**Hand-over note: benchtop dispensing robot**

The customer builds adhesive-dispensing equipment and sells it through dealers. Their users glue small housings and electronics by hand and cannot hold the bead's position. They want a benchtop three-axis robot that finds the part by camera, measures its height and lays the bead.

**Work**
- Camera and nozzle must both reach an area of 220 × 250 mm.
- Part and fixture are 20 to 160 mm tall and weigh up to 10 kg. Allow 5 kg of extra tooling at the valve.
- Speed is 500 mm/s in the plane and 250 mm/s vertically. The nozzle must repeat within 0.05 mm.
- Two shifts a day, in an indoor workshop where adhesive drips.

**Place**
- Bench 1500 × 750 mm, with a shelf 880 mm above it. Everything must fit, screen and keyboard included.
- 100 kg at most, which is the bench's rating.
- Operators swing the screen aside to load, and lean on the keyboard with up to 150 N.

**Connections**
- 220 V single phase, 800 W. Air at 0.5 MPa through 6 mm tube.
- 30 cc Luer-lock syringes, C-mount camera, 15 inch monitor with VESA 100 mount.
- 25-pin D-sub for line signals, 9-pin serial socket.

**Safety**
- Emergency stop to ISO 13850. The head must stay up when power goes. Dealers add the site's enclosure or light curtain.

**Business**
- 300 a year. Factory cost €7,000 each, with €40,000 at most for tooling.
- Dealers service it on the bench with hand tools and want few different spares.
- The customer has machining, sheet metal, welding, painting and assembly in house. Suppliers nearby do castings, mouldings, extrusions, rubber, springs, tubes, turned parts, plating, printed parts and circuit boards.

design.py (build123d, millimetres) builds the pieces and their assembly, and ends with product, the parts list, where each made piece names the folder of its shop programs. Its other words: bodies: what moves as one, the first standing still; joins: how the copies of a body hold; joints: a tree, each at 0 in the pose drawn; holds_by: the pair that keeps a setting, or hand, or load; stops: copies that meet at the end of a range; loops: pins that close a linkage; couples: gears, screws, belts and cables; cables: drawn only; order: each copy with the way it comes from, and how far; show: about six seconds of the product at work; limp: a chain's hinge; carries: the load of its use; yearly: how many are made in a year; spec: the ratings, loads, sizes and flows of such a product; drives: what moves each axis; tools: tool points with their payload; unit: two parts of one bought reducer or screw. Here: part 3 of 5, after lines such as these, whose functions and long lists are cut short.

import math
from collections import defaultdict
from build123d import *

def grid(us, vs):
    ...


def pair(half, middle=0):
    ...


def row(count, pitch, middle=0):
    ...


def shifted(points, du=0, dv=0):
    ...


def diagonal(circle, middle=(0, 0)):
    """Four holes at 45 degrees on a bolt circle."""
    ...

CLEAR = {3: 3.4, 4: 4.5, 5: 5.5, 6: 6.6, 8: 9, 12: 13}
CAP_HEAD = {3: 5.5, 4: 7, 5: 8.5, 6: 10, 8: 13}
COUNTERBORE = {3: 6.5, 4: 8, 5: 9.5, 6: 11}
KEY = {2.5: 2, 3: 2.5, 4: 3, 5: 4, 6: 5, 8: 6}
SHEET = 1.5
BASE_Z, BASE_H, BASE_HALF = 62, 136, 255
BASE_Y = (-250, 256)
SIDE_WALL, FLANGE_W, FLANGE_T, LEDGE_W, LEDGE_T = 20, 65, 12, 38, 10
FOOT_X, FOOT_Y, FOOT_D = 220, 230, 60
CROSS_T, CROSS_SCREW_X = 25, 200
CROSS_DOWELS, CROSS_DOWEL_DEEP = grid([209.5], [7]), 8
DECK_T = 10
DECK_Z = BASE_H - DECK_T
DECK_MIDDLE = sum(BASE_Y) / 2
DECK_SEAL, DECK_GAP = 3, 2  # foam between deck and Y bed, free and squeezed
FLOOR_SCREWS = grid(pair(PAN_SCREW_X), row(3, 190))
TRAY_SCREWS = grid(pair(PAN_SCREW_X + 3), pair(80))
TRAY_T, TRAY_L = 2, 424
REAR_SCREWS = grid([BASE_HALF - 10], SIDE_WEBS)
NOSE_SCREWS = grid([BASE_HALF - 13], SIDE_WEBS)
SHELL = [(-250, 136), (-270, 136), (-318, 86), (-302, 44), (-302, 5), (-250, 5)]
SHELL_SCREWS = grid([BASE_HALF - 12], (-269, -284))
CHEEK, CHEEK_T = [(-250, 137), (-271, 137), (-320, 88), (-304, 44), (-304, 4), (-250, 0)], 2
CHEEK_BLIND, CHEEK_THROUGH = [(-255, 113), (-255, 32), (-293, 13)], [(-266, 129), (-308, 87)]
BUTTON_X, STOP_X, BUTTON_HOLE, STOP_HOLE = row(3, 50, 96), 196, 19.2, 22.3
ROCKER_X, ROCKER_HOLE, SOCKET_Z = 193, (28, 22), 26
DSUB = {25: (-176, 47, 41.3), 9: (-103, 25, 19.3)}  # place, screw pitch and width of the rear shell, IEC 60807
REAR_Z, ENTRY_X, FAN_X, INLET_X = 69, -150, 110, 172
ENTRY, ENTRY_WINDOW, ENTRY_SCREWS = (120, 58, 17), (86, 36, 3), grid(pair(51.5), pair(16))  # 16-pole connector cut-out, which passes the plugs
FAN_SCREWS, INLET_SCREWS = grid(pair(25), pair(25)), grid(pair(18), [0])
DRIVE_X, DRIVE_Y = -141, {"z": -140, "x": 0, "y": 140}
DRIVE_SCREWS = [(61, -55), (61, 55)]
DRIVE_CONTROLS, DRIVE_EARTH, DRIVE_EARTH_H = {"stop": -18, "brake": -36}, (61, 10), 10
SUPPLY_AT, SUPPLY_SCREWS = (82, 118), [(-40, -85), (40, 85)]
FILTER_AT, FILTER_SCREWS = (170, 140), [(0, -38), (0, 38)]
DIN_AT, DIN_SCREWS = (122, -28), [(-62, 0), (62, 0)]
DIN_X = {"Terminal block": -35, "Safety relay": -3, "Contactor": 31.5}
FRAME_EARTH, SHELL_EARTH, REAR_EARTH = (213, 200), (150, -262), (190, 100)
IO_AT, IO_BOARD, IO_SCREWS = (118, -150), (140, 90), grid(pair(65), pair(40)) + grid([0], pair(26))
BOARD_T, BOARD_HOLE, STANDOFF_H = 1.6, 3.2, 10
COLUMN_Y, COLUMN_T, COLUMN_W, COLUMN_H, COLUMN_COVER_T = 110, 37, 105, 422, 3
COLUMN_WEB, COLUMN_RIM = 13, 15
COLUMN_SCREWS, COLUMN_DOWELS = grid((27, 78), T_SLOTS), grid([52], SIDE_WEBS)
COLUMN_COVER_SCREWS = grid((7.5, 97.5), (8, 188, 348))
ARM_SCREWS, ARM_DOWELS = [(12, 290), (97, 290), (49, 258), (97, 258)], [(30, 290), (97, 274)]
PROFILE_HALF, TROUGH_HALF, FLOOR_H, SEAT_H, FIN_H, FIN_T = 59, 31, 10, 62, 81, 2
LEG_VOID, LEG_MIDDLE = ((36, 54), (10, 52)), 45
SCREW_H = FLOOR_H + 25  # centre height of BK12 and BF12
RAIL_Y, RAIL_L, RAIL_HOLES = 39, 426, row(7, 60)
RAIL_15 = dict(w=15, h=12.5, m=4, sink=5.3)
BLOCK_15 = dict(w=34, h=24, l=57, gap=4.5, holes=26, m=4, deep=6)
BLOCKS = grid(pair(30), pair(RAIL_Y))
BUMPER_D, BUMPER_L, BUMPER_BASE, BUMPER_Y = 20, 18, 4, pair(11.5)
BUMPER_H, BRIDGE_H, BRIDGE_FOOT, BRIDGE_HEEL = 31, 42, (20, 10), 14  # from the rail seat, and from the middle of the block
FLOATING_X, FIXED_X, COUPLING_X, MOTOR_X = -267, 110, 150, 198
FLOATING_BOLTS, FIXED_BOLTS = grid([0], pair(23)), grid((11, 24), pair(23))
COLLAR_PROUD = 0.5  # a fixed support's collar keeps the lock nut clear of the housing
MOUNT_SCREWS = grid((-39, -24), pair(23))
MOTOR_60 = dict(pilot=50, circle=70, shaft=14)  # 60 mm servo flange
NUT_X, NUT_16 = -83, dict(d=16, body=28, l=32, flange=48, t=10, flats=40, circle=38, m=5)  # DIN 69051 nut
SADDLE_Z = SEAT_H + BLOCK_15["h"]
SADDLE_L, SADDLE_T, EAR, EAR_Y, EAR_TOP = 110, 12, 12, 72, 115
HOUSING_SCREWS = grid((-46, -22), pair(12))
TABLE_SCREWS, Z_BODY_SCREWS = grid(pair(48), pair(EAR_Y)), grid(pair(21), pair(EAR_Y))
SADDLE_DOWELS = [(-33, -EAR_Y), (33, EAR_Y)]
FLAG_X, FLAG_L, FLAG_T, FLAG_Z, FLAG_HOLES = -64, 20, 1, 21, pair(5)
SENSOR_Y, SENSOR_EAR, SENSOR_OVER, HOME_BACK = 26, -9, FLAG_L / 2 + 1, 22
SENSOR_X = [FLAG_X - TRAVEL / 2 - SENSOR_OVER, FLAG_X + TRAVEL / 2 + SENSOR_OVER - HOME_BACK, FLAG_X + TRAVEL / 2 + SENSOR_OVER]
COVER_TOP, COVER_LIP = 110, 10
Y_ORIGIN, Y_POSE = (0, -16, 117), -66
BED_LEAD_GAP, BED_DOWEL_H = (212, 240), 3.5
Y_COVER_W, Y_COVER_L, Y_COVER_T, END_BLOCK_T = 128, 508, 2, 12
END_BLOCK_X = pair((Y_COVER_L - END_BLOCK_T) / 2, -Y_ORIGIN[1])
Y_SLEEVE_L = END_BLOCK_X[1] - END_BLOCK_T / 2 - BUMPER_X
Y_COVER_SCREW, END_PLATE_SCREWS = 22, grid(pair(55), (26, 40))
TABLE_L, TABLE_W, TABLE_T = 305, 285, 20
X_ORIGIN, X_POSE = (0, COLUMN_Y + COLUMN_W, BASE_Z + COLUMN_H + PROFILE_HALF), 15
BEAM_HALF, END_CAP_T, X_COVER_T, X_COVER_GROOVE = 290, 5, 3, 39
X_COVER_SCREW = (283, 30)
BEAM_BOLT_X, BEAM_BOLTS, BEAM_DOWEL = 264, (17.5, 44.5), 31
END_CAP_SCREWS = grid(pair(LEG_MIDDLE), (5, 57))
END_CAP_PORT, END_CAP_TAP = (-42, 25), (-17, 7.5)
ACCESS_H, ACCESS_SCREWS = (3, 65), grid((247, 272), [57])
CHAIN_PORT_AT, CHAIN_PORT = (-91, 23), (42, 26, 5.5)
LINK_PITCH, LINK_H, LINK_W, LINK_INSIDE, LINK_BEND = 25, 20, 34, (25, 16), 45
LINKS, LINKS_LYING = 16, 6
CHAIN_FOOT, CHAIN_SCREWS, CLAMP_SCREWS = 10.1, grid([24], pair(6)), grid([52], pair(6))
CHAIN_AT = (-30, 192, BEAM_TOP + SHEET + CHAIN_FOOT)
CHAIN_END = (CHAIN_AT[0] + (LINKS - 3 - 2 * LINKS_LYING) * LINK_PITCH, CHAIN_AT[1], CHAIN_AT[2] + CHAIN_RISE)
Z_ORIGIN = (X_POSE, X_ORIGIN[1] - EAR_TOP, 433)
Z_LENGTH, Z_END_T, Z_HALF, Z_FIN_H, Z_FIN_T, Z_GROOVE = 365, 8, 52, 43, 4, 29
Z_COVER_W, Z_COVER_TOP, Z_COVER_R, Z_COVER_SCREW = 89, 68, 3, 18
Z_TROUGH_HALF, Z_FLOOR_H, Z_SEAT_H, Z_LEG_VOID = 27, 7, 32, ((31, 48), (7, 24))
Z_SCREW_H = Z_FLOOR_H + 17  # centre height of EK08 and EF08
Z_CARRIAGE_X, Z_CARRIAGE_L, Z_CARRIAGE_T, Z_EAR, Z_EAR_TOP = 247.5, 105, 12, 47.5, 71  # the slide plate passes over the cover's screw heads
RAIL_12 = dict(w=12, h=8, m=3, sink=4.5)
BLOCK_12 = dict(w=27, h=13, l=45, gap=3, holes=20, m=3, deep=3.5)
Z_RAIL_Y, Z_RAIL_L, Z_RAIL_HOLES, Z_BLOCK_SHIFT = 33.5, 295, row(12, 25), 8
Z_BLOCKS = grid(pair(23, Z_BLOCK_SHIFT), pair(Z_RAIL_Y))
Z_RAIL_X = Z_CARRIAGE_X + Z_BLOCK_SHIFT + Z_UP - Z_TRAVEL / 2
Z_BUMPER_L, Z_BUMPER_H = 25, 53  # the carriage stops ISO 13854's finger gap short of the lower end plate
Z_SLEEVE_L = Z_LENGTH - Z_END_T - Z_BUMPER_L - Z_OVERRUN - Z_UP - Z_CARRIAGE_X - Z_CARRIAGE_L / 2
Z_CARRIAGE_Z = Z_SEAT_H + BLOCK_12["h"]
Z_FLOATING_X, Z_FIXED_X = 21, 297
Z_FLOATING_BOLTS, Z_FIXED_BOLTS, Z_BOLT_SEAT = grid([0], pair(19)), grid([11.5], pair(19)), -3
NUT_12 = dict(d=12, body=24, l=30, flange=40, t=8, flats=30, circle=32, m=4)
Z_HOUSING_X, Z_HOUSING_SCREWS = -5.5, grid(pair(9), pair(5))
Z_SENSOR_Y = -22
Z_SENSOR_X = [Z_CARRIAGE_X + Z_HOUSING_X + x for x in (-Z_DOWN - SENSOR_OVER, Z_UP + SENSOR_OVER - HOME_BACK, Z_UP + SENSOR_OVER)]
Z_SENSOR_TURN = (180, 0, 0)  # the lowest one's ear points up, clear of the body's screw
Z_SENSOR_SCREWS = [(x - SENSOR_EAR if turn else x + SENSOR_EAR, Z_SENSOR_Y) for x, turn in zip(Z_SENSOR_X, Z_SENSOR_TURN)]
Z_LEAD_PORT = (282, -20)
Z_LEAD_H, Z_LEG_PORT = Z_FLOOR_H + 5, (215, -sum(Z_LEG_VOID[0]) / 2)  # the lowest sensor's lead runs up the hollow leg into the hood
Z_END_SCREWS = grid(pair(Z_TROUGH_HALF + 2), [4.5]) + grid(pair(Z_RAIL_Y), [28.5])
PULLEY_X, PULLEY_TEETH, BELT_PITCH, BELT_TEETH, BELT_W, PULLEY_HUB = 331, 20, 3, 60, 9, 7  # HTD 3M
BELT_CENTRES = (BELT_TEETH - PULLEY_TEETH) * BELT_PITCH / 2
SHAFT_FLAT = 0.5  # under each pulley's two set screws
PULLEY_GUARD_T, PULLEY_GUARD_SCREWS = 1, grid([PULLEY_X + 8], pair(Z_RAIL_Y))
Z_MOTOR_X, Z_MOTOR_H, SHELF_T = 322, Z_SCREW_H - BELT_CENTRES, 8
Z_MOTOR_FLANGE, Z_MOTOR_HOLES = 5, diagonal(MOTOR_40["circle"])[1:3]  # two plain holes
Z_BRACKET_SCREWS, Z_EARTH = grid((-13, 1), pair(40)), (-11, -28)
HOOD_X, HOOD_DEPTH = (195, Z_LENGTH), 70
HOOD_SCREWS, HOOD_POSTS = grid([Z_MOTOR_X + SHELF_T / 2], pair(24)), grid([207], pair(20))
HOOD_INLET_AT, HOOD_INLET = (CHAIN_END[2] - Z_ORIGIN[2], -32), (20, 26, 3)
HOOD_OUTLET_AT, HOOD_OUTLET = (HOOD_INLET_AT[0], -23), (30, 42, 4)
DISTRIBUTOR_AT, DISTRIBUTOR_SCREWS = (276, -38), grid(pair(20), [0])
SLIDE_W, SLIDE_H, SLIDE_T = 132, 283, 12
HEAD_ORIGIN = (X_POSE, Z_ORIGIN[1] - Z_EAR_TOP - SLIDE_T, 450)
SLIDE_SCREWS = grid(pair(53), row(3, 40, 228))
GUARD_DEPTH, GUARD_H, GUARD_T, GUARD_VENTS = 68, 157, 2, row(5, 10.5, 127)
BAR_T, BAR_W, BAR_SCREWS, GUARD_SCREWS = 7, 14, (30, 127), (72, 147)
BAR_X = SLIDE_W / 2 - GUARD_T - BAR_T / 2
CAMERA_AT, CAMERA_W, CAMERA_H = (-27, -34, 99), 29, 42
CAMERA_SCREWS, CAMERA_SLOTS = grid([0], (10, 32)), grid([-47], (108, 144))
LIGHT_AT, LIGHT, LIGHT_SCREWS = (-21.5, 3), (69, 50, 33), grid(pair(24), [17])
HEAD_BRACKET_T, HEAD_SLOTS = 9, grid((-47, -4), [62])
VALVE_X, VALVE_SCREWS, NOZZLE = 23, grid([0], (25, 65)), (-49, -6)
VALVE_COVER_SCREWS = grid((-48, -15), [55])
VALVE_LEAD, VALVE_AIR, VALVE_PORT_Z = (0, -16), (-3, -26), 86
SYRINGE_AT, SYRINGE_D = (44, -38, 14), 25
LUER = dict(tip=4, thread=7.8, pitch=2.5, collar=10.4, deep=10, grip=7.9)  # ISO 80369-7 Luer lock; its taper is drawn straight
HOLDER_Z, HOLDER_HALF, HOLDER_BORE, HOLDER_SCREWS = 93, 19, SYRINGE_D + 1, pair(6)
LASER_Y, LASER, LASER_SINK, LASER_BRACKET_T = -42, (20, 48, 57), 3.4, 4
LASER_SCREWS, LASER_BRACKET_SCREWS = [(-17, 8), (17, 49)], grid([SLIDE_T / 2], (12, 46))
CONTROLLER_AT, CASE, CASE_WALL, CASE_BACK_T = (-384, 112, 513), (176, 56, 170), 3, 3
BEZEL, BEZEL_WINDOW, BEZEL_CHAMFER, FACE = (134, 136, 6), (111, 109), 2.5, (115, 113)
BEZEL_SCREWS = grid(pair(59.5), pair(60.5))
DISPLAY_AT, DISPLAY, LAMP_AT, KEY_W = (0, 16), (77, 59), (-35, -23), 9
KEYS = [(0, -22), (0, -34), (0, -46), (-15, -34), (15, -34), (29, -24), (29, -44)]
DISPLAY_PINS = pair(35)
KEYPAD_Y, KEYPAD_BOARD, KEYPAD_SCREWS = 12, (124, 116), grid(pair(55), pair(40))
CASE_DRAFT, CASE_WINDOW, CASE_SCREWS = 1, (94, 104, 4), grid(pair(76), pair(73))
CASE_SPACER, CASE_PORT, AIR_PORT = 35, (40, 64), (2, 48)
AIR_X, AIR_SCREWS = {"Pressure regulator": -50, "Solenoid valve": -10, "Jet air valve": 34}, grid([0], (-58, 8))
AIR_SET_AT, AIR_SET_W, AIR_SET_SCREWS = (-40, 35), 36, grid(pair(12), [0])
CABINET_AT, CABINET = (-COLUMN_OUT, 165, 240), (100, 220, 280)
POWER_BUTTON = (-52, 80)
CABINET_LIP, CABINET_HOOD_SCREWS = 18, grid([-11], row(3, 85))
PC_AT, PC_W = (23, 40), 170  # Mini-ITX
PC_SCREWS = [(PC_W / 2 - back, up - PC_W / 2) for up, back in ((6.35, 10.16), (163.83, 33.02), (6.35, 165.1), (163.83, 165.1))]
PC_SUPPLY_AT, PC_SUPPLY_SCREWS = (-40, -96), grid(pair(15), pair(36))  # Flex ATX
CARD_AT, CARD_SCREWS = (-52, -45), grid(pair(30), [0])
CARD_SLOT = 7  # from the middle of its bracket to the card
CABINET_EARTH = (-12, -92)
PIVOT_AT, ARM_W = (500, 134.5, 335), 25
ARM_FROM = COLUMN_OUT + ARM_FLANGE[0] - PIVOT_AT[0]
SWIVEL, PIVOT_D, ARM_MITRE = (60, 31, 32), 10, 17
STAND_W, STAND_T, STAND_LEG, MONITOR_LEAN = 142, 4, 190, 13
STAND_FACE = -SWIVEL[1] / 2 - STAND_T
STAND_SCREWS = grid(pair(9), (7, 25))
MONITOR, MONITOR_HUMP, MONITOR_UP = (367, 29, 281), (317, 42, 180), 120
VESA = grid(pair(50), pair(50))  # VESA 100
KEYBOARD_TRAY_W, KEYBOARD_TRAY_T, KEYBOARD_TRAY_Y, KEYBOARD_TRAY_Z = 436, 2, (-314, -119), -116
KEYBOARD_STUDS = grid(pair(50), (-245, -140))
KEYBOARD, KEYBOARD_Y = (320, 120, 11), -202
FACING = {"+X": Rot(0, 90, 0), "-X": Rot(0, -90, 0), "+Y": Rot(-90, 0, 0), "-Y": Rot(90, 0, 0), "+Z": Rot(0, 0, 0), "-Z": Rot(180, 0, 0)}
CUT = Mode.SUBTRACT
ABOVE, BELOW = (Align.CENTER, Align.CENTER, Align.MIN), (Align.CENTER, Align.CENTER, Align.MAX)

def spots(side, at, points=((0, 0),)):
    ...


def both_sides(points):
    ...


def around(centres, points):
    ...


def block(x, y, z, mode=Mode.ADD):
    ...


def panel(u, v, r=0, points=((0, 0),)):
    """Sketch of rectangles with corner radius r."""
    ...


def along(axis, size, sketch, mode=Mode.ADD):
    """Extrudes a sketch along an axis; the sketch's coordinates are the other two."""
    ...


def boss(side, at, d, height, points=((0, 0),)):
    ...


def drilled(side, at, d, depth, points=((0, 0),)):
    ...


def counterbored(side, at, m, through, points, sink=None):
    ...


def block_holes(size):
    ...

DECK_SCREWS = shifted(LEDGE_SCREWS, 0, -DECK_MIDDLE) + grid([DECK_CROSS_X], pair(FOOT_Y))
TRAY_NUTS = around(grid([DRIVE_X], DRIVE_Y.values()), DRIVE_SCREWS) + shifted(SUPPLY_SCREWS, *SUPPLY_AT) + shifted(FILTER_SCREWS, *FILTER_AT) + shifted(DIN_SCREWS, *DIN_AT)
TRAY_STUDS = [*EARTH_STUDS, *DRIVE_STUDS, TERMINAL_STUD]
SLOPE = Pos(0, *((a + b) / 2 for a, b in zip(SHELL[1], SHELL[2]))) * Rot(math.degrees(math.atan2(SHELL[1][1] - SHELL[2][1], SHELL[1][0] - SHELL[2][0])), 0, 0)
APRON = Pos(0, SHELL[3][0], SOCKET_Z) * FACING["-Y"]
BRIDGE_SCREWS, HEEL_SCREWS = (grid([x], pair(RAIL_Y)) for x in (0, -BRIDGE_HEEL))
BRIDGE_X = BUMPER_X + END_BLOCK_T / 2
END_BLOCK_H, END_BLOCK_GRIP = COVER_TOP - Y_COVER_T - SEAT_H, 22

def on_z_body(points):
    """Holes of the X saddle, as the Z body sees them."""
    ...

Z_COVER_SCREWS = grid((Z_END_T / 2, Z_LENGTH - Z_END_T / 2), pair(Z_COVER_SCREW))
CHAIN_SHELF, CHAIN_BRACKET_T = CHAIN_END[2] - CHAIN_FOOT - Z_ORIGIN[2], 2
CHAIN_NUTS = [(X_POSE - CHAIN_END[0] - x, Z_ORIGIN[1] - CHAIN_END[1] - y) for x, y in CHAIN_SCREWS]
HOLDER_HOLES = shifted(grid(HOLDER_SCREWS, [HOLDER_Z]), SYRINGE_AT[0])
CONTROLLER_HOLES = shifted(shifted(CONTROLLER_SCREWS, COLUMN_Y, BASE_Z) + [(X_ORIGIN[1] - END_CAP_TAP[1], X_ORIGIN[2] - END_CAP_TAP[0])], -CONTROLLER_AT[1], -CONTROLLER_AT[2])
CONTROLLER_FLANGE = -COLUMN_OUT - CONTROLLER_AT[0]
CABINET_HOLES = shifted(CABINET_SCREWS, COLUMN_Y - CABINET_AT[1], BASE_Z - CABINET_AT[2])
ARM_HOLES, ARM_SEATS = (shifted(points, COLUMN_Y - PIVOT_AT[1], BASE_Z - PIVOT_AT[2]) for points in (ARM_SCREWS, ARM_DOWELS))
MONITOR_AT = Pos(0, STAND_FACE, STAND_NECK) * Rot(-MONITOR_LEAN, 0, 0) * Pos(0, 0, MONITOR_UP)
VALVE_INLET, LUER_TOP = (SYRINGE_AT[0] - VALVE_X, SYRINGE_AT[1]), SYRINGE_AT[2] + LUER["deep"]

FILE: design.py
def make_valve():
    """The fluid body leads from its Luer-lock inlet to the nozzle; a pilot coil lets the operating air drive the tappet."""
    inlet, tip = [VALVE_INLET], [(0, NOZZLE[0])]
    with BuildPart() as part:
        along("Z", (12, 80), panel(16, (-56, -HEAD_BRACKET_T), 2))
        along("Z", (4, 12), panel((-8, inlet[0][0] + 7), (-56, -30), 3))
        boss("+Z", 12, LUER["thread"], LUER_TOP - 12, inlet)
        drilled("+Z", LUER_TOP, LUER["tip"], LUER["deep"], inlet)
        boss("-Z", 4, 9, 4, tip)
        with Locations((*tip[0], NOZZLE[1])):
            Cone(1, 3.5, -NOZZLE[1], align=ABOVE)
        drilled("+Z", LUER_TOP, 2, LUER_TOP - 7, inlet)
        with BuildSketch(Plane.XY.offset(7)):  # feed channel
            SlotCenterPoint((Vector(*inlet[0]) + Vector(*tip[0])) / 2, tip[0], 3)
        extrude(amount=2, mode=CUT)
        drilled("-Z", NOZZLE[1], 1, 8 - NOZZLE[1], tip)
        boss("+Z", 80, 8, VALVE_PORT_Z - 80, [VALVE_LEAD, VALVE_AIR])
        drilled("-X", -8, COUNTERBORE[3], 2, VALVE_COVER_SCREWS)
        boss("-X", -6, CAP_HEAD[3], 1.8, VALVE_COVER_SCREWS)
        drilled("-X", -8, KEY[3], 1.5, VALVE_COVER_SCREWS)
        drilled("+Y", -HEAD_BRACKET_T, 4, 8, VALVE_SCREWS)
    return part.part


SYRINGE_L, SYRINGE_EARS = 104, 38


def make_syringe():
    r = SYRINGE_D / 2
    with BuildPart() as part:
        with BuildSketch(Plane.XZ):
            Polygon((1, 0), (2, 0), (2, 10.5), (r, 18.5), (r, SYRINGE_L - 2), (SYRINGE_EARS / 2, SYRINGE_L - 2), (SYRINGE_EARS / 2, SYRINGE_L),
                    (r - 1.2, SYRINGE_L), (r - 1.2, 19.1), (1, 11.3), align=None)
        revolve(axis=Axis.Z)
        block(SYRINGE_D + 2, 100, 300, Mode.INTERSECT)
        with BuildSketch(Plane.XY.offset(LUER["deep"] - LUER["grip"])):  # the lock's threaded collar
            Circle(LUER["collar"] / 2)
            Circle(LUER["thread"] / 2, mode=CUT)
        extrude(amount=11.1)
    return part.part


def make_syringe_adapter():
    """A quarter turn brings its two hooks under the barrel's ears."""
    with BuildPart() as part:
        boss("+Z", 0, SYRINGE_EARS + 9, 4)
        block(SYRINGE_D + 5, 100, 100, Mode.INTERSECT)
        block(16, SYRINGE_EARS + 6, (-5, 0))
        block(16, SYRINGE_EARS + 0.6, (-2.1, 0), CUT)
        block(16, SYRINGE_EARS - 8, (-5, 0), CUT)
        boss("-Z", 0, SYRINGE_D - 2.4, 8)
        boss("+Z", 4, 8, 6)
        drilled("+Z", 10, 2.5, 18)
    return part.part


def make_laser_sensor():
    width, depth, height = LASER
    with BuildPart() as part:
        along("X", (0, width), panel(depth, (1, height + 1), 2))
        boss("+Z", height + 1, 11, 10, [(width / 2, depth / 2 - 6)])
        block(pair(5, width / 2), (-depth / 2, 1 - depth / 2), (15, 45), CUT)
        along("Z", (1, 2), panel(12, 32, 2, [(width / 2, 0)]), CUT)  # its optics look down
        counterbored("+X", width, 3, width, LASER_SCREWS, LASER_SINK)
    return part.part


def make_laser_window():
    with BuildPart() as part:
        block(10, (0, 1), 30)
    return part.part


# ======== Bought parts: controller, PC and desk
def make_display():
    with BuildPart() as part:
        along("Z", (5, KEYPAD_Y + 1), panel(*DISPLAY, 4))
        along("Z", (0, 5), panel(2.5, 20, 0, grid(DISPLAY_PINS, [0])))  # pin headers
    return part.part


def make_key():
    with BuildPart() as part:
        block(6, 6, (0, 4))
        boss("+Z", 4, 3.5, 5)
        along("Z", (9, KEYPAD_Y + 3), panel(KEY_W, KEY_W, 2))
    return part.part


def make_lamp():
    with BuildPart() as part:
        boss("+Z", 0, 5.8, KEYPAD_Y + 3)
        fillet(part.faces().sort_by(Axis.Z)[-1].edges(), 2)
    return part.part


AIR_CASES = {"Pressure regulator": (36, 26), "Solenoid valve": (22, 26), "Jet air valve": (22, 26)}
AIR_PORTS = {"Pressure regulator": {"in": (-12, -12), "out": (8, -12)}, "Solenoid valve": {"in": (-7, -12), "out": (0, -5), "exhaust": (7, -12)}}
AIR_PORTS["Jet air valve"] = AIR_PORTS["Solenoid valve"]
AIR_PORT_Z = 22
AIR_SET_OUTLETS = grid([AIR_SET_W / 2], pair(3.5, AIR_PORT[1] - AIR_SET_AT[1]))


def make_air_unit(name):
    width, depth = AIR_CASES[name]
    with BuildPart() as part:
        along("Z", (-64, 14), panel(width, (-depth, 0), 2))
        boss("+Z", 14, 6, AIR_PORT_Z - 14, AIR_PORTS[name].values())
        drilled("+Y", 0, 3, 6, AIR_SCREWS)
    return part.part


def make_air_set():
    half = AIR_SET_W / 2
    with BuildPart() as part:
        block(AIR_SET_W, (0, AIR_SET_W), 44)
        boss("+Z", 22, 28, 26, [(0, half)])  # knob
        boss("-Z", -22, 30, 52, [(0, half)])  # bowl
        boss("+X", half, 6, 6, AIR_SET_OUTLETS)
        boss("-X", -half, 12, 12, [(half, 0)])
        drilled("-X", -half - 12, 6, 10, [(half, 0)])  # push-in inlet for 6 mm tube
        drilled("-Y", 0, CLEAR[3], AIR_SET_W, AIR_SET_SCREWS)
    return part.part


PC_REAR = CABINET[1] / 2 - SHEET


def make_pc_board():
    with BuildPart() as part:
        block((-BOARD_T, 0), PC_W, PC_W)
        block((-32, -BOARD_T), (-55, 25), (-30, 50))
        along("Z", (-30, 50), panel((-32, -8), 4, 0, grid([0], row(9, 8, -15))), CUT)  # heat sink
        block((-34, -BOARD_T), (60, PC_REAR - PC_AT[0] - 0.5), (-60, 70))  # ports
        block((-12, -BOARD_T), (-30, 55), pair(3.5, CARD_AT[1] + CARD_SLOT - PC_AT[1]))  # card slot
        drilled("+X", 0, CLEAR[3], BOARD_T, PC_SCREWS)
    return part.part


def make_motion_card():
    with BuildPart() as part:
        block(68, (-5, 0), 18)
        block(60, (-130, 0), pair(BOARD_T / 2, CARD_SLOT))
        block(44, (-20, 0), 12)
        drilled("+Y", 0, 3, 5, CARD_SCREWS)
    return part.part


def make_pc_supply():
    with BuildPart() as part:
        block(40, (-150, 0), 81)
        drilled("+Y", 0, 3, 6, PC_SUPPLY_SCREWS)
        drilled("+Y", 0, 26, 3, [(0, 14)])
    return part.part


def make_monitor():
    (width, depth, height), hump = MONITOR, MONITOR_HUMP[1]
    with BuildPart() as part:
        along("Y", (-hump - depth, -hump), panel(width, height, 3))
        along("Y", (-hump, 0), panel(MONITOR_HUMP[0], pair(MONITOR_HUMP[2] / 2, 5), 5))
        block(width - 30, (-hump - depth, 1 - hump - depth), height - 30, CUT)
        drilled("+Y", 0, 4, 10, VESA)
    return part.part


def make_keyboard():
    width, depth, height = KEYBOARD
    with BuildPart() as part:
        along("Z", (0, height), panel(width, depth, 5))
        keys = grid(row(16, 19), row(4, 19, 1)) + [p for p in grid(row(16, 19), [-46.5]) if abs(p[0]) > 57]
        along("Z", (height, height + 4), panel(16, 16, 0, keys))
        block(111, pair(8, -46.5), (height, height + 4))
        boss("+Z", height, 12, 11, [(92, 50)])  # scroll knob
    return part.part


# ======== Assembly: where each copy stands, what it moves with, and the order in which it goes in
places, bodies, joins, order = defaultdict(list), defaultdict(list), [], []
HERE = Location()
TURNED = Rot(0, 0, 180)


class Bench:
    """Puts copies in place, in its own coordinates, on one body, as steps of one (sub)assembly."""

    def __init__(self, at=HERE, body="frame", steps=order):
        self.at, self.body, self.steps = at, body, steps

    def on(self, at=HERE, body=None):
        return Bench(self.at * at, body or self.body, self.steps)

    def aside(self):
        return Bench(self.at, self.body, [])

    def point(self, *p):
        return tuple(round(v, 3) for v in (self.at * Pos(*p)).position)

    def way(self, side, length=1):
        return [round(v * length, 6) for v in Plane(self.at * FACING[side]).z_dir]

    def put(self, piece, side, where=HERE, travel=60, join=None):
        """side is the way it comes from; None adds it to the step before."""
        names = []
        for at in where if isinstance(where, list) else [where]:
            places[piece].append(self.at * at)
            names.append(f"{piece}-{len(places[piece])}")
        bodies[self.body] += names
        if side:
            self.steps.append({"put": names[:], "from": self.way(side), "travel": travel})
        else:
            self.steps[-1]["put"] += names
        if join:
            others = join[0] if len(join[0]) == len(names) else join[0] * len(names)
            joins.extend([name, other, join[1]] for name, other in zip(names, others))
        return names

    def fit(self, piece, side, at, points=((0, 0),), join=None):
        return self.put(piece, side, spots(side, at, points), join=join)

    def lay(self, piece, where, how):
        self.steps.append({"put": [], "in_place": how})
        return self.put(piece, None, where)

    def mount(self, name, group, side, travel=150):
        self.steps += [{"group": name, "steps": group.steps}, {"put": ["@" + name], "from": self.way(side), "travel": travel}]


base = Bench(Pos(0, 0, BASE_Z))
tray = base.on(Pos(0, 0, FLANGE_T + TRAY_T))
y_bed = Bench(Plane(Y_ORIGIN, (0, 1, 0), (0, 0, 1)).location)
beam = Bench(Plane(X_ORIGIN, (-1, 0, 0), (0, -1, 0)).location)
z_unit = Bench(Plane(Z_ORIGIN, (0, 0, 1), (0, -1, 0)).location, "x slide")
head = Bench(Pos(HEAD_ORIGIN), "z slide")
controller = Bench(Pos(CONTROLLER_AT))
air_set = controller.on(Pos(AIR_SET_AT[0], CASE[1] + CASE_BACK_T, AIR_SET_AT[1]))
cabinet = Bench(Pos(CABINET_AT))
desk = Bench(Pos(PIVOT_AT))
stand = desk.on(body="stand")


def earth_studs(bench, sheet, side, at, t, points):
    """Studs pressed through a sheet, each with a toothed lug and a nut on the face named."""
    sign, back = (1, "-") if side[0] == "+" else (-1, "+")
    bench.put("Stud M4x10", back + side[1], spots(side, at - sign * t, points), join=(sheet, "press"))
    bench.fit("Earth lug", side, at, points)
    bench.fit("Nut M4", side, at + sign, points)


def assemble_frame():
    right = base.put("Right side member", "+Z")
    base.put("Earth lug", "-X", spots("+Z", FLANGE_T, [FRAME_EARTH]))
    base.fit("Button screw M4x8", "+Z", FLANGE_T + 1, [FRAME_EARTH])
    cross = base.put("Cross member", "-X", spots("+Z", 0, grid([0], pair(FOOT_Y))))
    left = base.put("Left side member", "-X")
    for y, member in zip(pair(FOOT_Y), cross):
        base.fit("Dowel 4x20", "-Z", FLANGE_T + CROSS_DOWEL_DEEP, shifted(both_sides(CROSS_DOWELS), 0, y), ([member], "press"))
    base.fit("Dowel 6x14", "+Z", Y_ORIGIN[2] - BASE_Z + BED_DOWEL_H - 14, grid([0], pair(FOOT_Y)), (cross, "press"))
    base.fit("Cap screw M6x16", "-Z", 6.5, grid(pair(CROSS_SCREW_X), pair(FOOT_Y)))
    for side, x, member in (("+X", BASE_HALF, right), ("-X", -BASE_HALF, left)):
        base.fit("Dowel 6x14", side, x - math.copysign(8, x), shifted(COLUMN_DOWELS, COLUMN_Y), (member, "press"))
        for at in spots(side, x, shifted(COLUMN_SCREWS, COLUMN_Y)):
            base.put("T-nut M8", "+Y", at, 150)


def assemble_electrics():
    bare = tray.aside()
    plate = bare.put("Electrical tray", "+Z")
    bare.put("Standoff M3x10", "-Z", spots("+Z", -TRAY_T, shifted(IO_SCREWS, *IO_AT)), join=(plate, "press"))
    bare.fit("Clinch nut M4", "-Z", -TRAY_T, TRAY_NUTS, (plate, "press"))
    earth_studs(bare, plate, "+Z", 0, TRAY_T, TRAY_STUDS)
    tray.mount("tray", bare, "+Z")
    tray.fit("Button screw M4x10", "+Z", 0, TRAY_SCREWS)
    for piece, centres, screws in (("Servo drive", grid([DRIVE_X], DRIVE_Y.values()), DRIVE_SCREWS), ("Power supply", [SUPPLY_AT], SUPPLY_SCREWS), ("Mains filter", [FILTER_AT], FILTER_SCREWS)):
        tray.fit(piece, "+Z", 0, centres)
        tray.fit("Button screw M4x8", "+Z", 2, around(centres, screws))
    for piece, height in (("Earth lug", DRIVE_EARTH_H), ("Button screw M4x8", DRIVE_EARTH_H + 1)):
        tray.fit(piece, "+Z", height, around(grid([DRIVE_X], DRIVE_Y.values()), [DRIVE_EARTH]))
    rail = tray.fit("DIN rail", "+Z", 0, [DIN_AT])
    tray.fit("Button screw M4x6", "+Z", 1, shifted(DIN_SCREWS, *DIN_AT))
    for piece in reversed(DIN_X):
        tray.put(piece, "-X", Pos(DIN_AT[0] + DIN_X[piece], DIN_AT[1]), 100 + DIN_X[piece], (rail, "clamp"))
    tray.fit("IO board", "+Z", STANDOFF_H - TRAY_T, [IO_AT])
    tray.fit("Button screw M3x6", "+Z", STANDOFF_H - TRAY_T + BOARD_T, shifted(IO_SCREWS, *IO_AT))


def assemble_module(bench, axis, pose):
    """Rails, screw, motor and saddle of X or Y, on its profile."""
    slide, spindle = axis + " slide", axis + " screw"
    saddle = bench.on(Pos(pose, 0, 0), slide)
    bench.fit("Rail 15", "+Z", SEAT_H, grid([0], pair(RAIL_Y)))
    bench.fit("Cap screw M4x16", "+Z", SEAT_H + RAIL_15["h"] - RAIL_15["sink"], grid(RAIL_HOLES, pair(RAIL_Y)))
    bench.fit("Slot sensor", "+Z", FLOOR_H, grid(SENSOR_X, [SENSOR_Y]))
    bench.fit("Button screw M3x8", "+Z", FLOOR_H + 3, shifted(grid(SENSOR_X, [SENSOR_Y]), SENSOR_EAR))

    fixed = bench.on(Pos(0, 0, SCREW_H)).aside()
    turning, nut = fixed.on(body=spindle), fixed.on(Pos(pose, 0, 0), slide)
    screw = turning.put("Ball screw 1610", "+Z")
    nut.put("Ball nut 1610", None, Pos(NUT_X, 0, 0))
    nut.put("Nut housing", "+X", travel=330)
    nut.fit("Button screw M5x20", "-X", NUT_X - NUT_16["t"], diagonal(NUT_16["circle"]))
    flag = nut.on(Pos(FLAG_X, SENSOR_Y, FLOOR_H + FLAG_Z - SCREW_H))
    flag.put("Flag", "+Y")
    flag.fit("Button screw M3x6", "+Y", FLAG_T / 2, grid(FLAG_HOLES, [0]))
    fixed.put("Fixed support", "+X", Pos(FIXED_X, 0, 0))
    turning.put("Fixed bearing pair", None, Pos(FIXED_X, 0, 0))
    turning.fit("Bearing nut M12", "+X", FIXED_X + 30 + COLLAR_PROUD)
    coupling = turning.put("Disc coupling", "+X", Pos(COUPLING_X, 0, 0), join=(screw, "clamp"))
    fixed.put("Floating support", "-X", Pos(FLOATING_X, 0, 0))
    turning.put("Floating bearing", None, spots("+X", FLOATING_X - 4), join=(screw, "press"))
    turning.fit("Circlip 10", "-X", FLOATING_X - 4, join=(screw, "snap"))
    bench.mount(spindle, fixed, "+Z")
    bench.fit("Cap screw M6x40", "+Z", SCREW_H + 7.5, shifted(FLOATING_BOLTS, FLOATING_X) + shifted(FIXED_BOLTS, FIXED_X))

    motor = bench.on(Pos(MOTOR_X, 0, SCREW_H))
    motor.put("Motor mount", "+X", travel=160)
    bench.fit("Button screw M5x12", "-Z", 0, shifted(MOUNT_SCREWS, MOTOR_X))
    motor.put("Servo motor 200 W", "+X", travel=140)
    motor.on(body=spindle).put("Servo rotor 200 W", None, join=(coupling, "clamp"))
    motor.put("Cap screw M5x16", "+X", spots("+X", 7, diagonal(MOTOR_60["circle"])), 120)
    for blocks in (BLOCKS[2:], BLOCKS[:2]):
        saddle.put("Guide block 15", "-X", spots("+Z", SEAT_H, blocks), 380)
    saddle.fit("Saddle", "+Z", SADDLE_Z)
    saddle.fit("Cap screw M4x12", "+Z", SADDLE_Z + SADDLE_T - 4.5, around(BLOCKS, block_holes(BLOCK_15)))
    saddle.fit("Cap screw M5x20", "+Z", SADDLE_Z + SADDLE_T - 5.5, HOUSING_SCREWS)
    saddle.fit("Dowel 4x12", "+Z", EAR_TOP - 7, SADDLE_DOWELS, ([f"Saddle-{len(places['Saddle'])}"], "press"))


def fit_bumpers(bench, bumper, side, at, height, sleeve=None):
    """Two buffers on a face; sleeve gives the spacer under each, its length, and the longer screw."""
    points = grid(BUMPER_Y, [height])
    sign = 1 if side[0] == "+" else -1
    if sleeve:
        bench.fit(sleeve[0], side, at, points)
        at += sign * sleeve[1]
    bench.fit(bumper, side, at, points)
    bench.fit(sleeve[2] if sleeve else "Cap screw M5x12", side, at + sign * BUMPER_BASE, points)


def fit_bridge(bench, piece, side="+X", sleeve=None):
    stop = bench.aside()
    name, = stop.put(piece, "+Z")
    fit_bumpers(stop, "Bumper", side, END_BLOCK_T / 2 * (1 if side == "+X" else -1), BUMPER_H, sleeve)
    bench.mount(name.lower(), stop, "+Z", 60)
    bench.fit("Cap screw M4x30", "+Z", END_BLOCK_GRIP, BRIDGE_SCREWS)
    bench.fit("Cap screw M4x20", "+Z", BRIDGE_FOOT[1], HEEL_SCREWS)


def assemble_y_axis():
    module = y_bed.aside()
    module.put("Y bed", "+Z")
    assemble_module(module, "y", Y_POSE)
    base.mount("y module", module, "+Z")
    base.fit("Cap screw M6x35", "-Z", FLANGE_T + 17, grid(pair(LEG_MIDDLE), pair(FOOT_Y)))
    fit_bridge(y_bed.on(Pos(END_BLOCK_X[0], 0, SEAT_H)), "Y end block")
    fit_bridge(y_bed.on(Pos(END_BLOCK_X[1], 0, SEAT_H)), "Y end block", "-X", ("Y buffer sleeve", Y_SLEEVE_L, "Cap screw M5x45"))
    for x, turn in zip(END_BLOCK_X, (TURNED, HERE)):
        end = y_bed.on(Pos(x, 0, SEAT_H) * turn * Pos(END_BLOCK_T / 2, 0, 0))
        end.put("Y end plate", "+X")
        end.fit("Button screw M3x8", "+X", SHEET, END_PLATE_SCREWS)
    y_bed.fit("Y cover", "+Z", COVER_TOP, [(-Y_ORIGIN[1], 0)])
    y_bed.fit("Button screw M4x10", "+Z", COVER_TOP, grid(END_BLOCK_X, pair(Y_COVER_SCREW)))


BUTTONS = ("Red button", "Green button", "Yellow button")


def close_base():
    base.put("Floor", "-Z")
    base.fit("Button screw M4x10", "-Z", -SHEET, FLOOR_SCREWS)
    for k, at in enumerate(grid(pair(FOOT_X), pair(FOOT_Y)), 1):
        foot = Bench(Pos(*at)).aside()
        foot.put("Levelling foot", "+Z")
        foot.put("Foot pad", None)
        foot.fit("Lock nut M12", "+Z", BASE_Z - 6)
        base.mount(f"foot {k}", foot, "-Z")
    base.put("Right nose bracket", "-Y", Pos(BASE_HALF, 0, 0))
    base.put("Left nose bracket", "-Y", Pos(-BASE_HALF, 0, 0))
    base.fit("Cap screw M5x20", "-Y", BASE_Y[0] - 11, both_sides(NOSE_SCREWS))
    front = base.aside()
    shell = front.put("Front shell", "+Z")
    earth_studs(front, shell, "+Z", SHELL[-1][1] + SHEET, SHEET, [SHELL_EARTH])
    slope, apron = front.on(SLOPE), front.on(APRON)
    for piece, x in zip(BUTTONS, BUTTON_X):
        slope.fit(piece, "+Z", 0, [(x, 0)])
    slope.fit("Panel nut M19", "-Z", -SHEET, grid(BUTTON_X, [0]))
    slope.fit("Emergency stop button", "+Z", 0, [(STOP_X, 0)])
    slope.fit("Panel nut M22", "-Z", -SHEET, [(STOP_X, 0)])
    apron.fit("Mains switch", "+Z", 0, [(ROCKER_X, 0)], (shell, "snap"))
    apron.put("Mains switch rocker", None, Pos(ROCKER_X, 0, 0))
    for pins, (x, pitch, _) in DSUB.items():
        apron.fit(f"D-sub socket {pins}", "+Z", 0, [(x, 0)])
        apron.fit("Jack screw", "+Z", 1, grid(pair(pitch / 2, x), [0]))
        apron.fit("Nut M3", "-Z", -SHEET, grid(pair(pitch / 2, x), [0]))
    base.mount("front panel", front, "-Y")
    base.fit("Button screw M4x10", "-Z", SHELL[-1][1], both_sides(SHELL_SCREWS))
    for side, sign in (("-X", -1), ("+X", 1)):
        base.put("Cheek", side, Pos(sign * (BASE_HALF + CHEEK_T / 2), 0, 0))
        base.fit("Button screw M3x8", side, sign * (BASE_HALF + CHEEK_T), CHEEK_BLIND + CHEEK_THROUGH)

    rear = base.on(Pos(0, BASE_Y[1], 0)).aside()
    earth_studs(rear, rear.put("Rear panel", "+Y"), "-Y", 0, SHEET, [REAR_EARTH])
    rear.fit("Cable entry frame", "+Y", SHEET, [(ENTRY_X, REAR_Z)])
    rear.fit("Cap screw M4x25", "+Y", SHEET + ENTRY[2], shifted(ENTRY_SCREWS, ENTRY_X, REAR_Z))
    rear.fit("Nut M4", "-Y", 0, shifted(ENTRY_SCREWS, ENTRY_X, REAR_Z))
    rear.fit("Fan", "-Y", 0, [(FAN_X, REAR_Z)])
    rear.fit("Button screw M4x10", "+Y", SHEET, shifted(FAN_SCREWS, FAN_X, REAR_Z))
    rear.fit("Mains inlet", "+Y", SHEET, [(INLET_X, REAR_Z)])
    rear.fit("Button screw M3x8", "+Y", SHEET + 3, shifted(INLET_SCREWS, INLET_X, REAR_Z))
    rear.fit("Nut M3", "-Y", 0, shifted(INLET_SCREWS, INLET_X, REAR_Z))
    base.mount("rear panel", rear, "+Y")
    base.fit("Button screw M4x10", "+Y", BASE_Y[1] + SHEET, both_sides(REAR_SCREWS))


def assemble_bridge():
    for hand, side, sign in (("Left", "-X", -1), ("Right", "+X", 1)):
        column = base.on(Pos(sign * BASE_HALF, COLUMN_Y, 0))
        post = column.put(f"{hand} column", side)
        column.fit("Cap screw M8x25", side, sign * COLUMN_WEB, COLUMN_SCREWS)
        column.put(f"{hand} column cover", side, Pos(sign * COLUMN_T, 0, 0))
        column.fit("Countersunk screw M3x8", side, sign * (COLUMN_T + COLUMN_COVER_T), COLUMN_COVER_SCREWS)
        column.fit("Dowel 6x14", "+Z", COLUMN_H - 10, [(sign * (BEAM_BOLT_X - BASE_HALF), COLUMN_W - BEAM_DOWEL)], (post, "press"))
    beam.put("Beam", "-Y")
    beam.put("Cap screw M8x20", "-Y", spots("-Y", LEG_VOID[0][1], grid(pair(BEAM_BOLT_X), BEAM_BOLTS)), 150)
    assemble_module(beam, "x", -X_POSE)
    for turn in (HERE, TURNED):
        fit_bridge(beam.on(turn * Pos(-BRIDGE_X, 0, SEAT_H)), "Buffer bridge")
    for piece, turn in (("Left end cap", HERE), ("Right end cap", TURNED)):
        cap = beam.on(turn * Pos(BEAM_HALF, 0, 0))
        cap.put(piece, "+X")
        cap.fit("Countersunk screw M4x12", "+X", END_CAP_T, END_CAP_SCREWS)
    for piece in ("Access plate", "Chain tray"):
        beam.put(piece, "-Y", Pos(0, -PROFILE_HALF, 0))
    beam.fit("Chain port grommet", "-Y", -LEG_VOID[0][1], [CHAIN_PORT_AT], (["Beam-1"], "snap"))
    beam.fit("Button screw M4x8", "-Y", -PROFILE_HALF - SHEET, both_sides(ACCESS_SCREWS))
    beam.fit("Beam grommet", "+X", BEAM_HALF, [END_CAP_PORT], (["Left end cap-1"], "snap"))
    beam.fit("X cover", "+Z", COVER_TOP)
    beam.fit("Button screw M4x10", "+Z", COVER_TOP, grid(*map(pair, X_COVER_SCREW)))


def fit_pulley(bench, bore):
    bench.put(f"Pulley bore {bore}", "+X", Pos(PULLEY_X, 0, 0))
    for side in ("+Z", "+Y"):
        bench.fit("Set screw M3x4", side, bore / 2 - SHAFT_FLAT + 4, [(PULLEY_X + PULLEY_HUB / 2, 0)])

def assemble_z_axis():
    carriage = z_unit.on(Pos(Z_CARRIAGE_X, 0, 0), "z slide")
    body = z_unit.put("Z body", "+Z")
    z_unit.fit("Z grommet", "-Z", Z_FLOOR_H, [Z_LEAD_PORT, Z_LEG_PORT], (body, "snap"))
    z_unit.fit("Cap screw M5x16", "+Z", Z_FLOOR_H, on_z_body(Z_BODY_SCREWS))
    z_unit.fit("Rail 12", "+Z", Z_SEAT_H, grid([Z_RAIL_X], pair(Z_RAIL_Y)))
    z_unit.fit("Cap screw M3x10", "+Z", Z_SEAT_H + RAIL_12["h"] - RAIL_12["sink"], shifted(grid(Z_RAIL_HOLES, pair(Z_RAIL_Y)), Z_RAIL_X))
    z_unit.put("Slot sensor", "+Z", [Pos(x, Z_SENSOR_Y, Z_FLOOR_H) * Rot(0, 0, turn) for x, turn in zip(Z_SENSOR_X, Z_SENSOR_TURN)])
    z_unit.fit("Button screw M3x8", "+Z", Z_FLOOR_H + 3, Z_SENSOR_SCREWS)

    fixed = z_unit.on(Pos(0, 0, Z_SCREW_H)).aside()
    turning, nut = fixed.on(body="z screw"), fixed.on(Pos(Z_CARRIAGE_X + Z_HOUSING_X, 0, 0), "z slide")
    screw = turning.put("Ball screw 1205", "+Z")
    nut.put("Ball nut 1205", None, Pos(NUT_12["l"] / 2, 0, 0) * TURNED)
    nut.put("Z nut housing", "-X", travel=270)
    nut.fit("Cap screw M4x16", "+X", NUT_12["l"] / 2 + NUT_12["t"], diagonal(NUT_12["circle"]))
    flag = nut.on(Pos(0, Z_SENSOR_Y, Z_FLOOR_H + FLAG_Z - Z_SCREW_H))
    flag.put("Flag", "-Y")
    flag.fit("Button screw M3x6", "-Y", -FLAG_T / 2, grid(FLAG_HOLES, [0]))
    fixed.put("Z fixed support", "+X", Pos(Z_FIXED_X, 0, 0))
    turning.put("Z fixed bearing pair", None, Pos(Z_FIXED_X, 0, 0))
    turning.fit("Bearing nut M8", "+X", Z_FIXED_X + 23 + COLLAR_PROUD)
    fit_pulley(turning, 6)
    fixed.put("Z floating support", "-X", Pos(Z_FLOATING_X, 0, 0))
    turning.put("Z floating bearing", None, spots("+X", Z_FLOATING_X - 3), join=(screw, "press"))
    turning.fit("Circlip 6", "-X", Z_FLOATING_X - 3, join=(screw, "snap"))
    z_unit.mount("z screw", fixed, "+Z")
    z_unit.fit("Cap screw M6x20", "+Z", Z_SCREW_H + Z_BOLT_SEAT, shifted(Z_FLOATING_BOLTS, Z_FLOATING_X) + shifted(Z_FIXED_BOLTS, Z_FIXED_X))

    drive = z_unit.aside()
    drive.put("Z motor bracket", "-Z", Pos(Z_MOTOR_X, 0, 0))
    drive.fit("Earth lug", "-Z", -SHELF_T, shifted([Z_EARTH], Z_MOTOR_X))
    drive.fit("Button screw M4x8", "-Z", -SHELF_T - 1, shifted([Z_EARTH], Z_MOTOR_X))
    drive.put("Servo motor 100 W", "-X", Pos(Z_MOTOR_X, 0, Z_MOTOR_H))
    rotor = drive.on(Pos(0, 0, Z_MOTOR_H) * FACING["-Z"], "z rotor")
    rotor.put("Servo rotor 100 W", None, Pos(Z_MOTOR_X, 0, 0))
    for piece, side, at in (("Cap screw M4x20", "-X", -Z_MOTOR_FLANGE), ("Washer M4", "+X", SHELF_T), ("Nut M4", "+X", SHELF_T + 0.8)):
        drive.fit(piece, side, Z_MOTOR_X + at, shifted(Z_MOTOR_HOLES, 0, Z_MOTOR_H))
    fit_pulley(rotor, 8)
    z_unit.mount("z motor", drive, "-Z")
    z_unit.fit("Cap screw M4x14", "-Z", -SHELF_T, shifted(Z_BRACKET_SCREWS, Z_MOTOR_X))
    z_unit.lay("Timing belt", Pos(PULLEY_X + PULLEY_HUB + 1.5, 0, Z_SCREW_H - BELT_CENTRES / 2), "wound")

    for blocks in (Z_BLOCKS[:2], Z_BLOCKS[2:]):
        carriage.put("Guide block 12", "+X", spots("+Z", Z_SEAT_H, blocks), 170)
    carriage.fit("Z carriage", "+Z", Z_CARRIAGE_Z)
    carriage.fit("Cap screw M3x12", "+Z", Z_CARRIAGE_Z + Z_CARRIAGE_T - 3, around(Z_BLOCKS, block_holes(BLOCK_12)))
    carriage.fit("Cap screw M4x14", "+Z", Z_CARRIAGE_Z + Z_CARRIAGE_T - 4.5, shifted(Z_HOUSING_SCREWS, Z_HOUSING_X))
    z_unit.put("Pulley guard", "+Z")
    z_unit.fit("Button screw M3x6", "+Z", Z_SEAT_H + PULLEY_GUARD_T, PULLEY_GUARD_SCREWS)
    for at, sleeve in ((Pos(Z_END_T, 0, 0) * TURNED, None), (Pos(Z_LENGTH - Z_END_T, 0, 0), ("Z buffer sleeve", Z_SLEEVE_L, "Cap screw M5x35"))):
        end = z_unit.on(at).aside()
        name, = end.put("Z end plate", "+X")
        fit_bumpers(end, "Z bumper", "-X", 0, Z_BUMPER_H, sleeve)
        z_unit.on(at).mount(name.lower(), end, "+X", 70)
        z_unit.on(at).fit("Cap screw M3x12", "+X", Z_END_T - 3.5, Z_END_SCREWS)
    z_unit.fit("Z cover", "+Z", Z_COVER_TOP)
    z_unit.fit("Button screw M3x8", "+Z", Z_COVER_TOP, Z_COVER_SCREWS)
    z_unit.fit("Distributor", "-Z", 0, [DISTRIBUTOR_AT])
    z_unit.fit("Button screw M3x8", "-Z", -2, shifted(DISTRIBUTOR_SCREWS, *DISTRIBUTOR_AT))
    z_unit.fit("Hood post", "-Z", 0, HOOD_POSTS)
    hood = z_unit.put("Motor hood", "-Z", travel=100)
    z_unit.fit("Hood inlet grommet", "-Z", -HOOD_DEPTH, [HOOD_INLET_AT], (hood, "snap"))
    z_unit.fit("Hood outlet grommet", "-Y", SHEET - Z_HALF, [HOOD_OUTLET_AT], (hood, "snap"))
    z_unit.fit("Button screw M4x8", "-Z", -HOOD_DEPTH - SHEET, HOOD_SCREWS)
    shelf = z_unit.aside()
    bracket = shelf.put("Chain bracket", "-Z")
    shelf.fit("Clinch nut M4", "-X", CHAIN_SHELF - CHAIN_BRACKET_T, CHAIN_NUTS, (bracket, "press"))
    z_unit.mount("chain bracket", shelf, "-Z")
    z_unit.fit("Button screw M4x10", "-Z", -HOOD_DEPTH - SHEET - CHAIN_BRACKET_T, HOOD_POSTS)


def chain_pose(roll):
    """The bend at each pin, and the X position that goes with it, when the loop has rolled on by so many links."""
    first = LINKS_LYING - math.floor(roll)
    bends = [LINK_BEND * (roll % 1 if k == first - 1 else first <= k < first + 3) for k in range(LINKS)]
    top = Pos(CHAIN_AT) * Rot(0, 180, 0)
    for bend in bends[:first + 3]:
        top = top * Rot(0, bend, 0) * Pos(LINK_PITCH, 0, 0)
    run = LINK_PITCH * (LINKS - first - 3)
    droop = math.asin((top.position.Z - CHAIN_END[2]) / run)
    bends[first + 3] = 180 - sum(bends) + math.degrees(droop)
    return [round(b, 3) for b in bends], round(top.position.X + run * math.cos(droop) - CHAIN_END[0], 3)


CHAIN_BENDS = chain_pose(0)[0]
links = []


def assemble_chain():
    fixed, moving = Bench(Pos(CHAIN_AT)), Bench(Pos(CHAIN_END), "x slide")
    fixed.put("Fixed chain end", "+Y")
    fixed.put("Cable clamp", "+Y")
    fixed.fit("Button screw M4x8", "+Z", 1.5 - CHAIN_FOOT, CHAIN_SCREWS + CLAMP_SCREWS)
    assemble_z_axis()
    moving.put("Moving chain end", "+Y")
    moving.fit("Button screw M4x6", "+Z", 1.5 - CHAIN_FOOT, CHAIN_SCREWS)
    at = Pos(CHAIN_AT) * Rot(0, 180, 0)
    for k, bend in enumerate(CHAIN_BENDS, 1):
        links.append(Bench(at * Rot(0, bend, 0), f"link {k}"))
        links[-1].lay("Chain link", HERE, "opened")
        at = links[-1].at * Pos(LINK_PITCH, 0, 0)


def assemble_head():
    slide = head.aside()
    plate = slide.put("Slide plate", "-Y")
    slide.put("Slide grommet", "+Y", join=(plate, "press"))
    slide.put("Guard bar", "-Y", spots("+Z", 0, grid(pair(BAR_X), [0])))
    slide.fit("Cap screw M3x16", "+Y", SLIDE_T - 3.5, grid(pair(BAR_X), BAR_SCREWS))
    tools = head.aside()
    tools.put("Head bracket", "-Y")
    tools.put("Coaxial light", "-Y", Pos(LIGHT_AT[0], -HEAD_BRACKET_T, LIGHT_AT[1]))
    tools.put("Dispense valve", "-Y", Pos(VALVE_X, 0, 0))
    tools.fit("Cap screw M4x10", "+Y", -4.5, shifted(LIGHT_SCREWS, *LIGHT_AT) + shifted(VALVE_SCREWS, VALVE_X))
    slide.mount("valve and light", tools, "-Y")
    slide.fit("Cap screw M4x16", "-Y", -HEAD_BRACKET_T, HEAD_SLOTS)
    camera = head.on(Pos(CAMERA_AT)).aside()
    body = camera.put("Camera", "+Z")
    camera.put("Extension ring", "-Z")
    camera.put("Lens", "-Z", Pos(0, 0, -13))
    camera.fit("Camera plug", "+Z", CAMERA_H, join=(body, "press"))  # a push-pull plug that latches
    camera.put("Camera bracket", "+Y", Pos(0, -CAMERA_AT[1], 0))
    camera.fit("Cap screw M3x12", "+Y", CAMERA_W / 2 + 8, CAMERA_SCREWS)
    slide.mount("camera", camera, "-Y")
    slide.fit("Cap screw M4x14", "-Y", -6, CAMERA_SLOTS)
    slide.put("Syringe holder", "-Y", Pos(*SYRINGE_AT[:2], HOLDER_Z))
    slide.fit("Cap screw M4x16", "+Y", SLIDE_T - 4.5, HOLDER_HOLES)
    for side, sign in (("-X", -1), ("+X", 1)):
        slide.fit("Shoulder screw", side, sign * (SLIDE_W / 2 - GUARD_T), [(-BAR_W / 2, GUARD_SCREWS[0])])
    slide.put("Laser bracket", "+X", Pos(SLIDE_W / 2, 0, 0))
    slide.fit("Button screw M4x10", "+X", SLIDE_W / 2 + LASER_BRACKET_T, LASER_BRACKET_SCREWS)
    laser = slide.on(Pos(SLIDE_W / 2 + LASER_BRACKET_T, LASER_Y, 0))
    laser.put("Height sensor", "+X")
    laser.put("Height sensor window", None, Pos(LASER[0] / 2, -LASER[1] / 2, 30))
    laser.fit("Cap screw M3x20", "+X", LASER[0] - LASER_SINK, LASER_SCREWS)
    head.mount("head", slide, "-Y")
    head.fit("Cap screw M5x16", "-Y", 5.5, SLIDE_SCREWS)
    barrel = head.on(Pos(SYRINGE_AT))
    syringe = barrel.put("Syringe", "+Z", travel=100)
    barrel.fit("Syringe adapter", "+Z", SYRINGE_L, join=(syringe, "press"))  # its O-ring grips and seals, its hooks bear the pressure
    barrel.steps[-1]["turn"] = {"at": barrel.point(0, 0, 0), "axis": [0, 0, 1], "angle": 90}
    head.put("Guard", "-Y", travel=90)
    for side, sign in (("-X", -1), ("+X", 1)):
        head.fit("Thumb screw", side, sign * SLIDE_W / 2, [(-BAR_W / 2, GUARD_SCREWS[1])])


def assemble_controller():
    unit = controller.aside()
    case = unit.put("Controller case", "+Z")
    for m, side, at, points in ((4, "+Y", CASE[1] - CASE_SPACER, CASE_SCREWS), (3, "-Y", 0, BEZEL_SCREWS), (3, "+Y", KEYPAD_Y, KEYPAD_SCREWS)):
        unit.fit(f"Insert M{m}", side, at, points, (case, "press"))  # knurled and set hot
    unit.fit("Case post", "+Y", CASE[1] - CASE_SPACER, CASE_SCREWS)
    keypad = unit.aside()
    board = keypad.fit("Keypad board", "-Y", KEYPAD_Y + BOARD_T)
    for piece, points in (("Display", [DISPLAY_AT]), ("Key", KEYS), ("Lamp", [LAMP_AT])):
        keypad.fit(piece, "-Y", KEYPAD_Y, points, (board, "solder"))
    unit.mount("keypad", keypad, "+Y")
    unit.fit("Button screw M3x6", "+Y", KEYPAD_Y + BOARD_T, KEYPAD_SCREWS)
    unit.fit("Keypad face", "-Y", 0)
    unit.fit("Bezel", "-Y", 0)
    unit.fit("Countersunk screw M3x10", "-Y", -BEZEL[2], BEZEL_SCREWS)
    back = unit.aside()
    plate = back.put("Controller back", "+Y")
    for piece, x in AIR_X.items():
        back.put(piece, "-Y", Pos(x, CASE[1], 0))
        back.fit("Button screw M3x8", "+Y", CASE[1] + CASE_BACK_T, shifted(AIR_SCREWS, x))
    back.fit("Grommet", "+Y", CASE[1], [CASE_PORT, AIR_PORT], (plate, "snap"))
    unit.mount("air plate", back, "+Y")
    unit.fit("Button screw M4x8", "+Y", CASE[1] + CASE_BACK_T, CASE_SCREWS)
    controller.mount("controller", unit, "-X")
    controller.fit("Cap screw M5x16", "-X", CONTROLLER_FLANGE - CASE_BACK_T, CONTROLLER_HOLES[:2])
    controller.fit("Cap screw M5x8", "-X", CONTROLLER_FLANGE - CASE_BACK_T, CONTROLLER_HOLES[2:])
    air_set.put("Air filter regulator", "+Y")
    air_set.fit("Cap screw M3x40", "+Y", AIR_SET_W, AIR_SET_SCREWS)


def assemble_cabinet():
    shell = cabinet.aside()
    case = shell.put("Cabinet", "-X")
    shell.put("Standoff M3x10", "+X", spots("-X", 0, shifted(PC_SCREWS, *PC_AT)), join=(case, "press"))
    for side, sign in (("-Z", 1), ("+Z", -1)):
        shell.fit("Clinch nut M3", side, sign * (CABINET[2] / 2 - 2 * SHEET), CABINET_HOOD_SCREWS, (case, "press"))
    earth_studs(shell, case, "-Y", PC_REAR, SHEET, [CABINET_EARTH])
    shell.fit("Red button", "-Y", -CABINET[1] / 2, [POWER_BUTTON])
    shell.fit("Panel nut M19", "+Y", -PC_REAR, [POWER_BUTTON])
    cabinet.mount("cabinet", shell, "-X")
    cabinet.fit("Button screw M6x16", "-X", -SHEET, CABINET_HOLES)
    cabinet.put("Industrial PC", "-X", Pos(-STANDOFF_H, *PC_AT), 120)
    cabinet.fit("Button screw M3x6", "-X", -STANDOFF_H - BOARD_T, shifted(PC_SCREWS, *PC_AT))
    for piece, (x, z), screws in (("Motion card", CARD_AT, CARD_SCREWS), ("PC supply", PC_SUPPLY_AT, PC_SUPPLY_SCREWS)):
        cabinet.put(piece, "-X", Pos(x, PC_REAR, z), 120)
        cabinet.fit("Button screw M3x6", "+Y", CABINET[1] / 2, shifted(screws, x, z))
    cabinet.put("Cabinet hood", "-X", travel=120)
    cabinet.fit("Button screw M3x6", "+Z", CABINET[2] / 2, CABINET_HOOD_SCREWS)
    cabinet.fit("Button screw M3x6", "-Z", -CABINET[2] / 2, CABINET_HOOD_SCREWS)


def assemble_desk():
    arm = desk.aside()
    flange = arm.put("Arm flange", "+X", Pos(ARM_FROM, 0, 0))
    arm.put("Arm bar", "+X", Pos(0, 0, -ARM_W / 2), join=(flange, "weld"))  # 4 mm TIG fillet on top and both sides
    base.fit("Dowel 6x20", "+X", BASE_HALF + COLUMN_T - 10, shifted(ARM_DOWELS, COLUMN_Y), (["Right column-1"], "press"))
    desk.mount("arm", arm, "+X")
    desk.fit("Button screw M6x25", "+X", ARM_FROM, ARM_HOLES)
    stand.put("Swivel block", "+Z")
    desk.put("Arm pivot", "+Z", Pos(0, 0, SWIVEL[2]), 90)
    desk.fit("Washer M8", "-Z", -ARM_W)
    desk.fit("Stop nut M8", "-Z", -ARM_W - 1.6)
    stand.put("Stand plate", "-Y")
    stand.fit("Button screw M4x10", "-Y", STAND_FACE, STAND_SCREWS)
    stand.on(MONITOR_AT).put("Monitor", "-Y")
    stand.on(MONITOR_AT).fit("Button screw M4x10", "+Y", STAND_T, VESA)
    shelf = stand.on(Pos(0, 0, KEYBOARD_TRAY_Z)).aside()
    plate = shelf.put("Keyboard tray", "+Z")
    shelf.put("Stud M4x10", "+Z", spots("-Z", 0, KEYBOARD_STUDS), join=(plate, "press"))
    stand.mount("keyboard tray", shelf, "+Z")
    stand.fit("Nut M4", "-Z", KEYBOARD_TRAY_Z - KEYBOARD_TRAY_T - STAND_T, KEYBOARD_STUDS)
    stand.fit("Keyboard", "+Z", KEYBOARD_TRAY_Z, [(0, KEYBOARD_Y)], (plate, "rests"))


def lay_decks():
    """For service each comes out alone, with the table in place: tilted, drawn outward clear of the saddle, and slid off over the nose."""
    for sign, turn in ((1, HERE), (-1, TURNED)):
        place = base.on(Pos(0, DECK_MIDDLE, DECK_Z) * turn)
        deck = place.aside()
        plate = deck.put("Deck", "+Z")
        deck.put("Deck seal", "-X", Pos(PROFILE_HALF + DECK_GAP, 0, 0), join=(plate, "glue"))
        order.extend([{"group": plate[0].lower(), "steps": deck.steps},
                      {"put": ["@" + plate[0].lower()], "turn": {"at": place.point(PROFILE_HALF, 0, DECK_T), "axis": [0, -sign, 0], "angle": 3.8},
                       "path": [[20.1 * sign, 0, 0], [0, 0, 11], [0, -600, 0]]}])
        place.fit("Countersunk screw M6x20", "+Z", DECK_T, DECK_SCREWS)


def fit_table():
    table = y_bed.on(Pos(Y_POSE, 0, EAR_TOP), "y slide")
    table.put("Table", "+Z")
    table.fit("Cap screw M6x25", "+Z", TABLE_T - 6.5, TABLE_SCREWS)


def stick_clips():
    """On the backs of base, columns, beam and arm"""
    for piece, y, points, turn in (("Rear panel", BASE_Y[1] + SHEET, grid((-40, 210), [176]), 0), ("Right column", X_ORIGIN[1], [(275, 250)], 90),
                                   ("Arm bar", PIVOT_AT[1] + ARM_W / 2, [(400, 322)], 0), ("Left column", X_ORIGIN[1], [(-270, 420)], 90), ("Beam", X_ORIGIN[1], [(-270, 540)], 90)):
        Bench().put("Cable clip", "+Y", [at * Rot(0, 0, turn) for at in spots("+Y", y, points)], join=([piece + "-1"], "glue"))


assemble_frame()
assemble_electrics()
assemble_y_axis()
close_base()
assemble_bridge()
assemble_chain()
assemble_head()
assemble_cabinet()
assemble_controller()
assemble_desk()
stick_clips()
lay_decks()
fit_table()


# ======== Harness
cables = []
POWER, SIGNAL, MAINS, EARTH, AIR = "#e07820 rubber", "#70747a rubber", "black rubber", "green rubber", "#4890d8 plastic"
TWO_LEADS = ((-1.3, "red rubber"), (1.3, "blue rubber"))


def run(d, body, *corners, bend=4):
    """Points and directions along straight runs, with a bend of so many diameters at each corner."""
    line = [Vector(*c) for c in corners]
    legs = [b - a for a, b in zip(line, line[1:])]
    reach = [0, *(bend * d * math.tan(math.radians(a.get_angle(b)) / 2) for a, b in zip(legs, legs[1:])), 0]
    room = [min(1, (leg.length - 1) / (a + b or 1)) for leg, a, b in zip(legs, reach, reach[1:])]
    through = [(line[0], legs[0])]
    for k in range(1, len(legs)):
        back = reach[k] * min(room[k - 1], room[k])
        through += [(line[k] - legs[k - 1].normalized() * back, legs[k - 1]), (line[k] + legs[k].normalized() * back, legs[k])]
    through.append((line[-1], legs[-1]))
    return [[body, [round(v, 1) for v in p], [round(v, 3) for v in way.normalized()]] for p, way in through]


def steps(start, **moves):
    """Corners from a start point; x=, y2=, xz= and so on each go to the next corner."""
    corners = [tuple(start)]
    for name, to in moves.items():
        goal = dict(zip(name.rstrip("0123456789"), to if isinstance(to, tuple) else (to,)))
        corners.append(tuple(goal.get(axis, v) for axis, v in zip("xyz", corners[-1])))
    return corners


def cable(d, finish, *parts):
    cables.append({"d": d, "finish": finish, "through": [point for part in parts for point in part]})
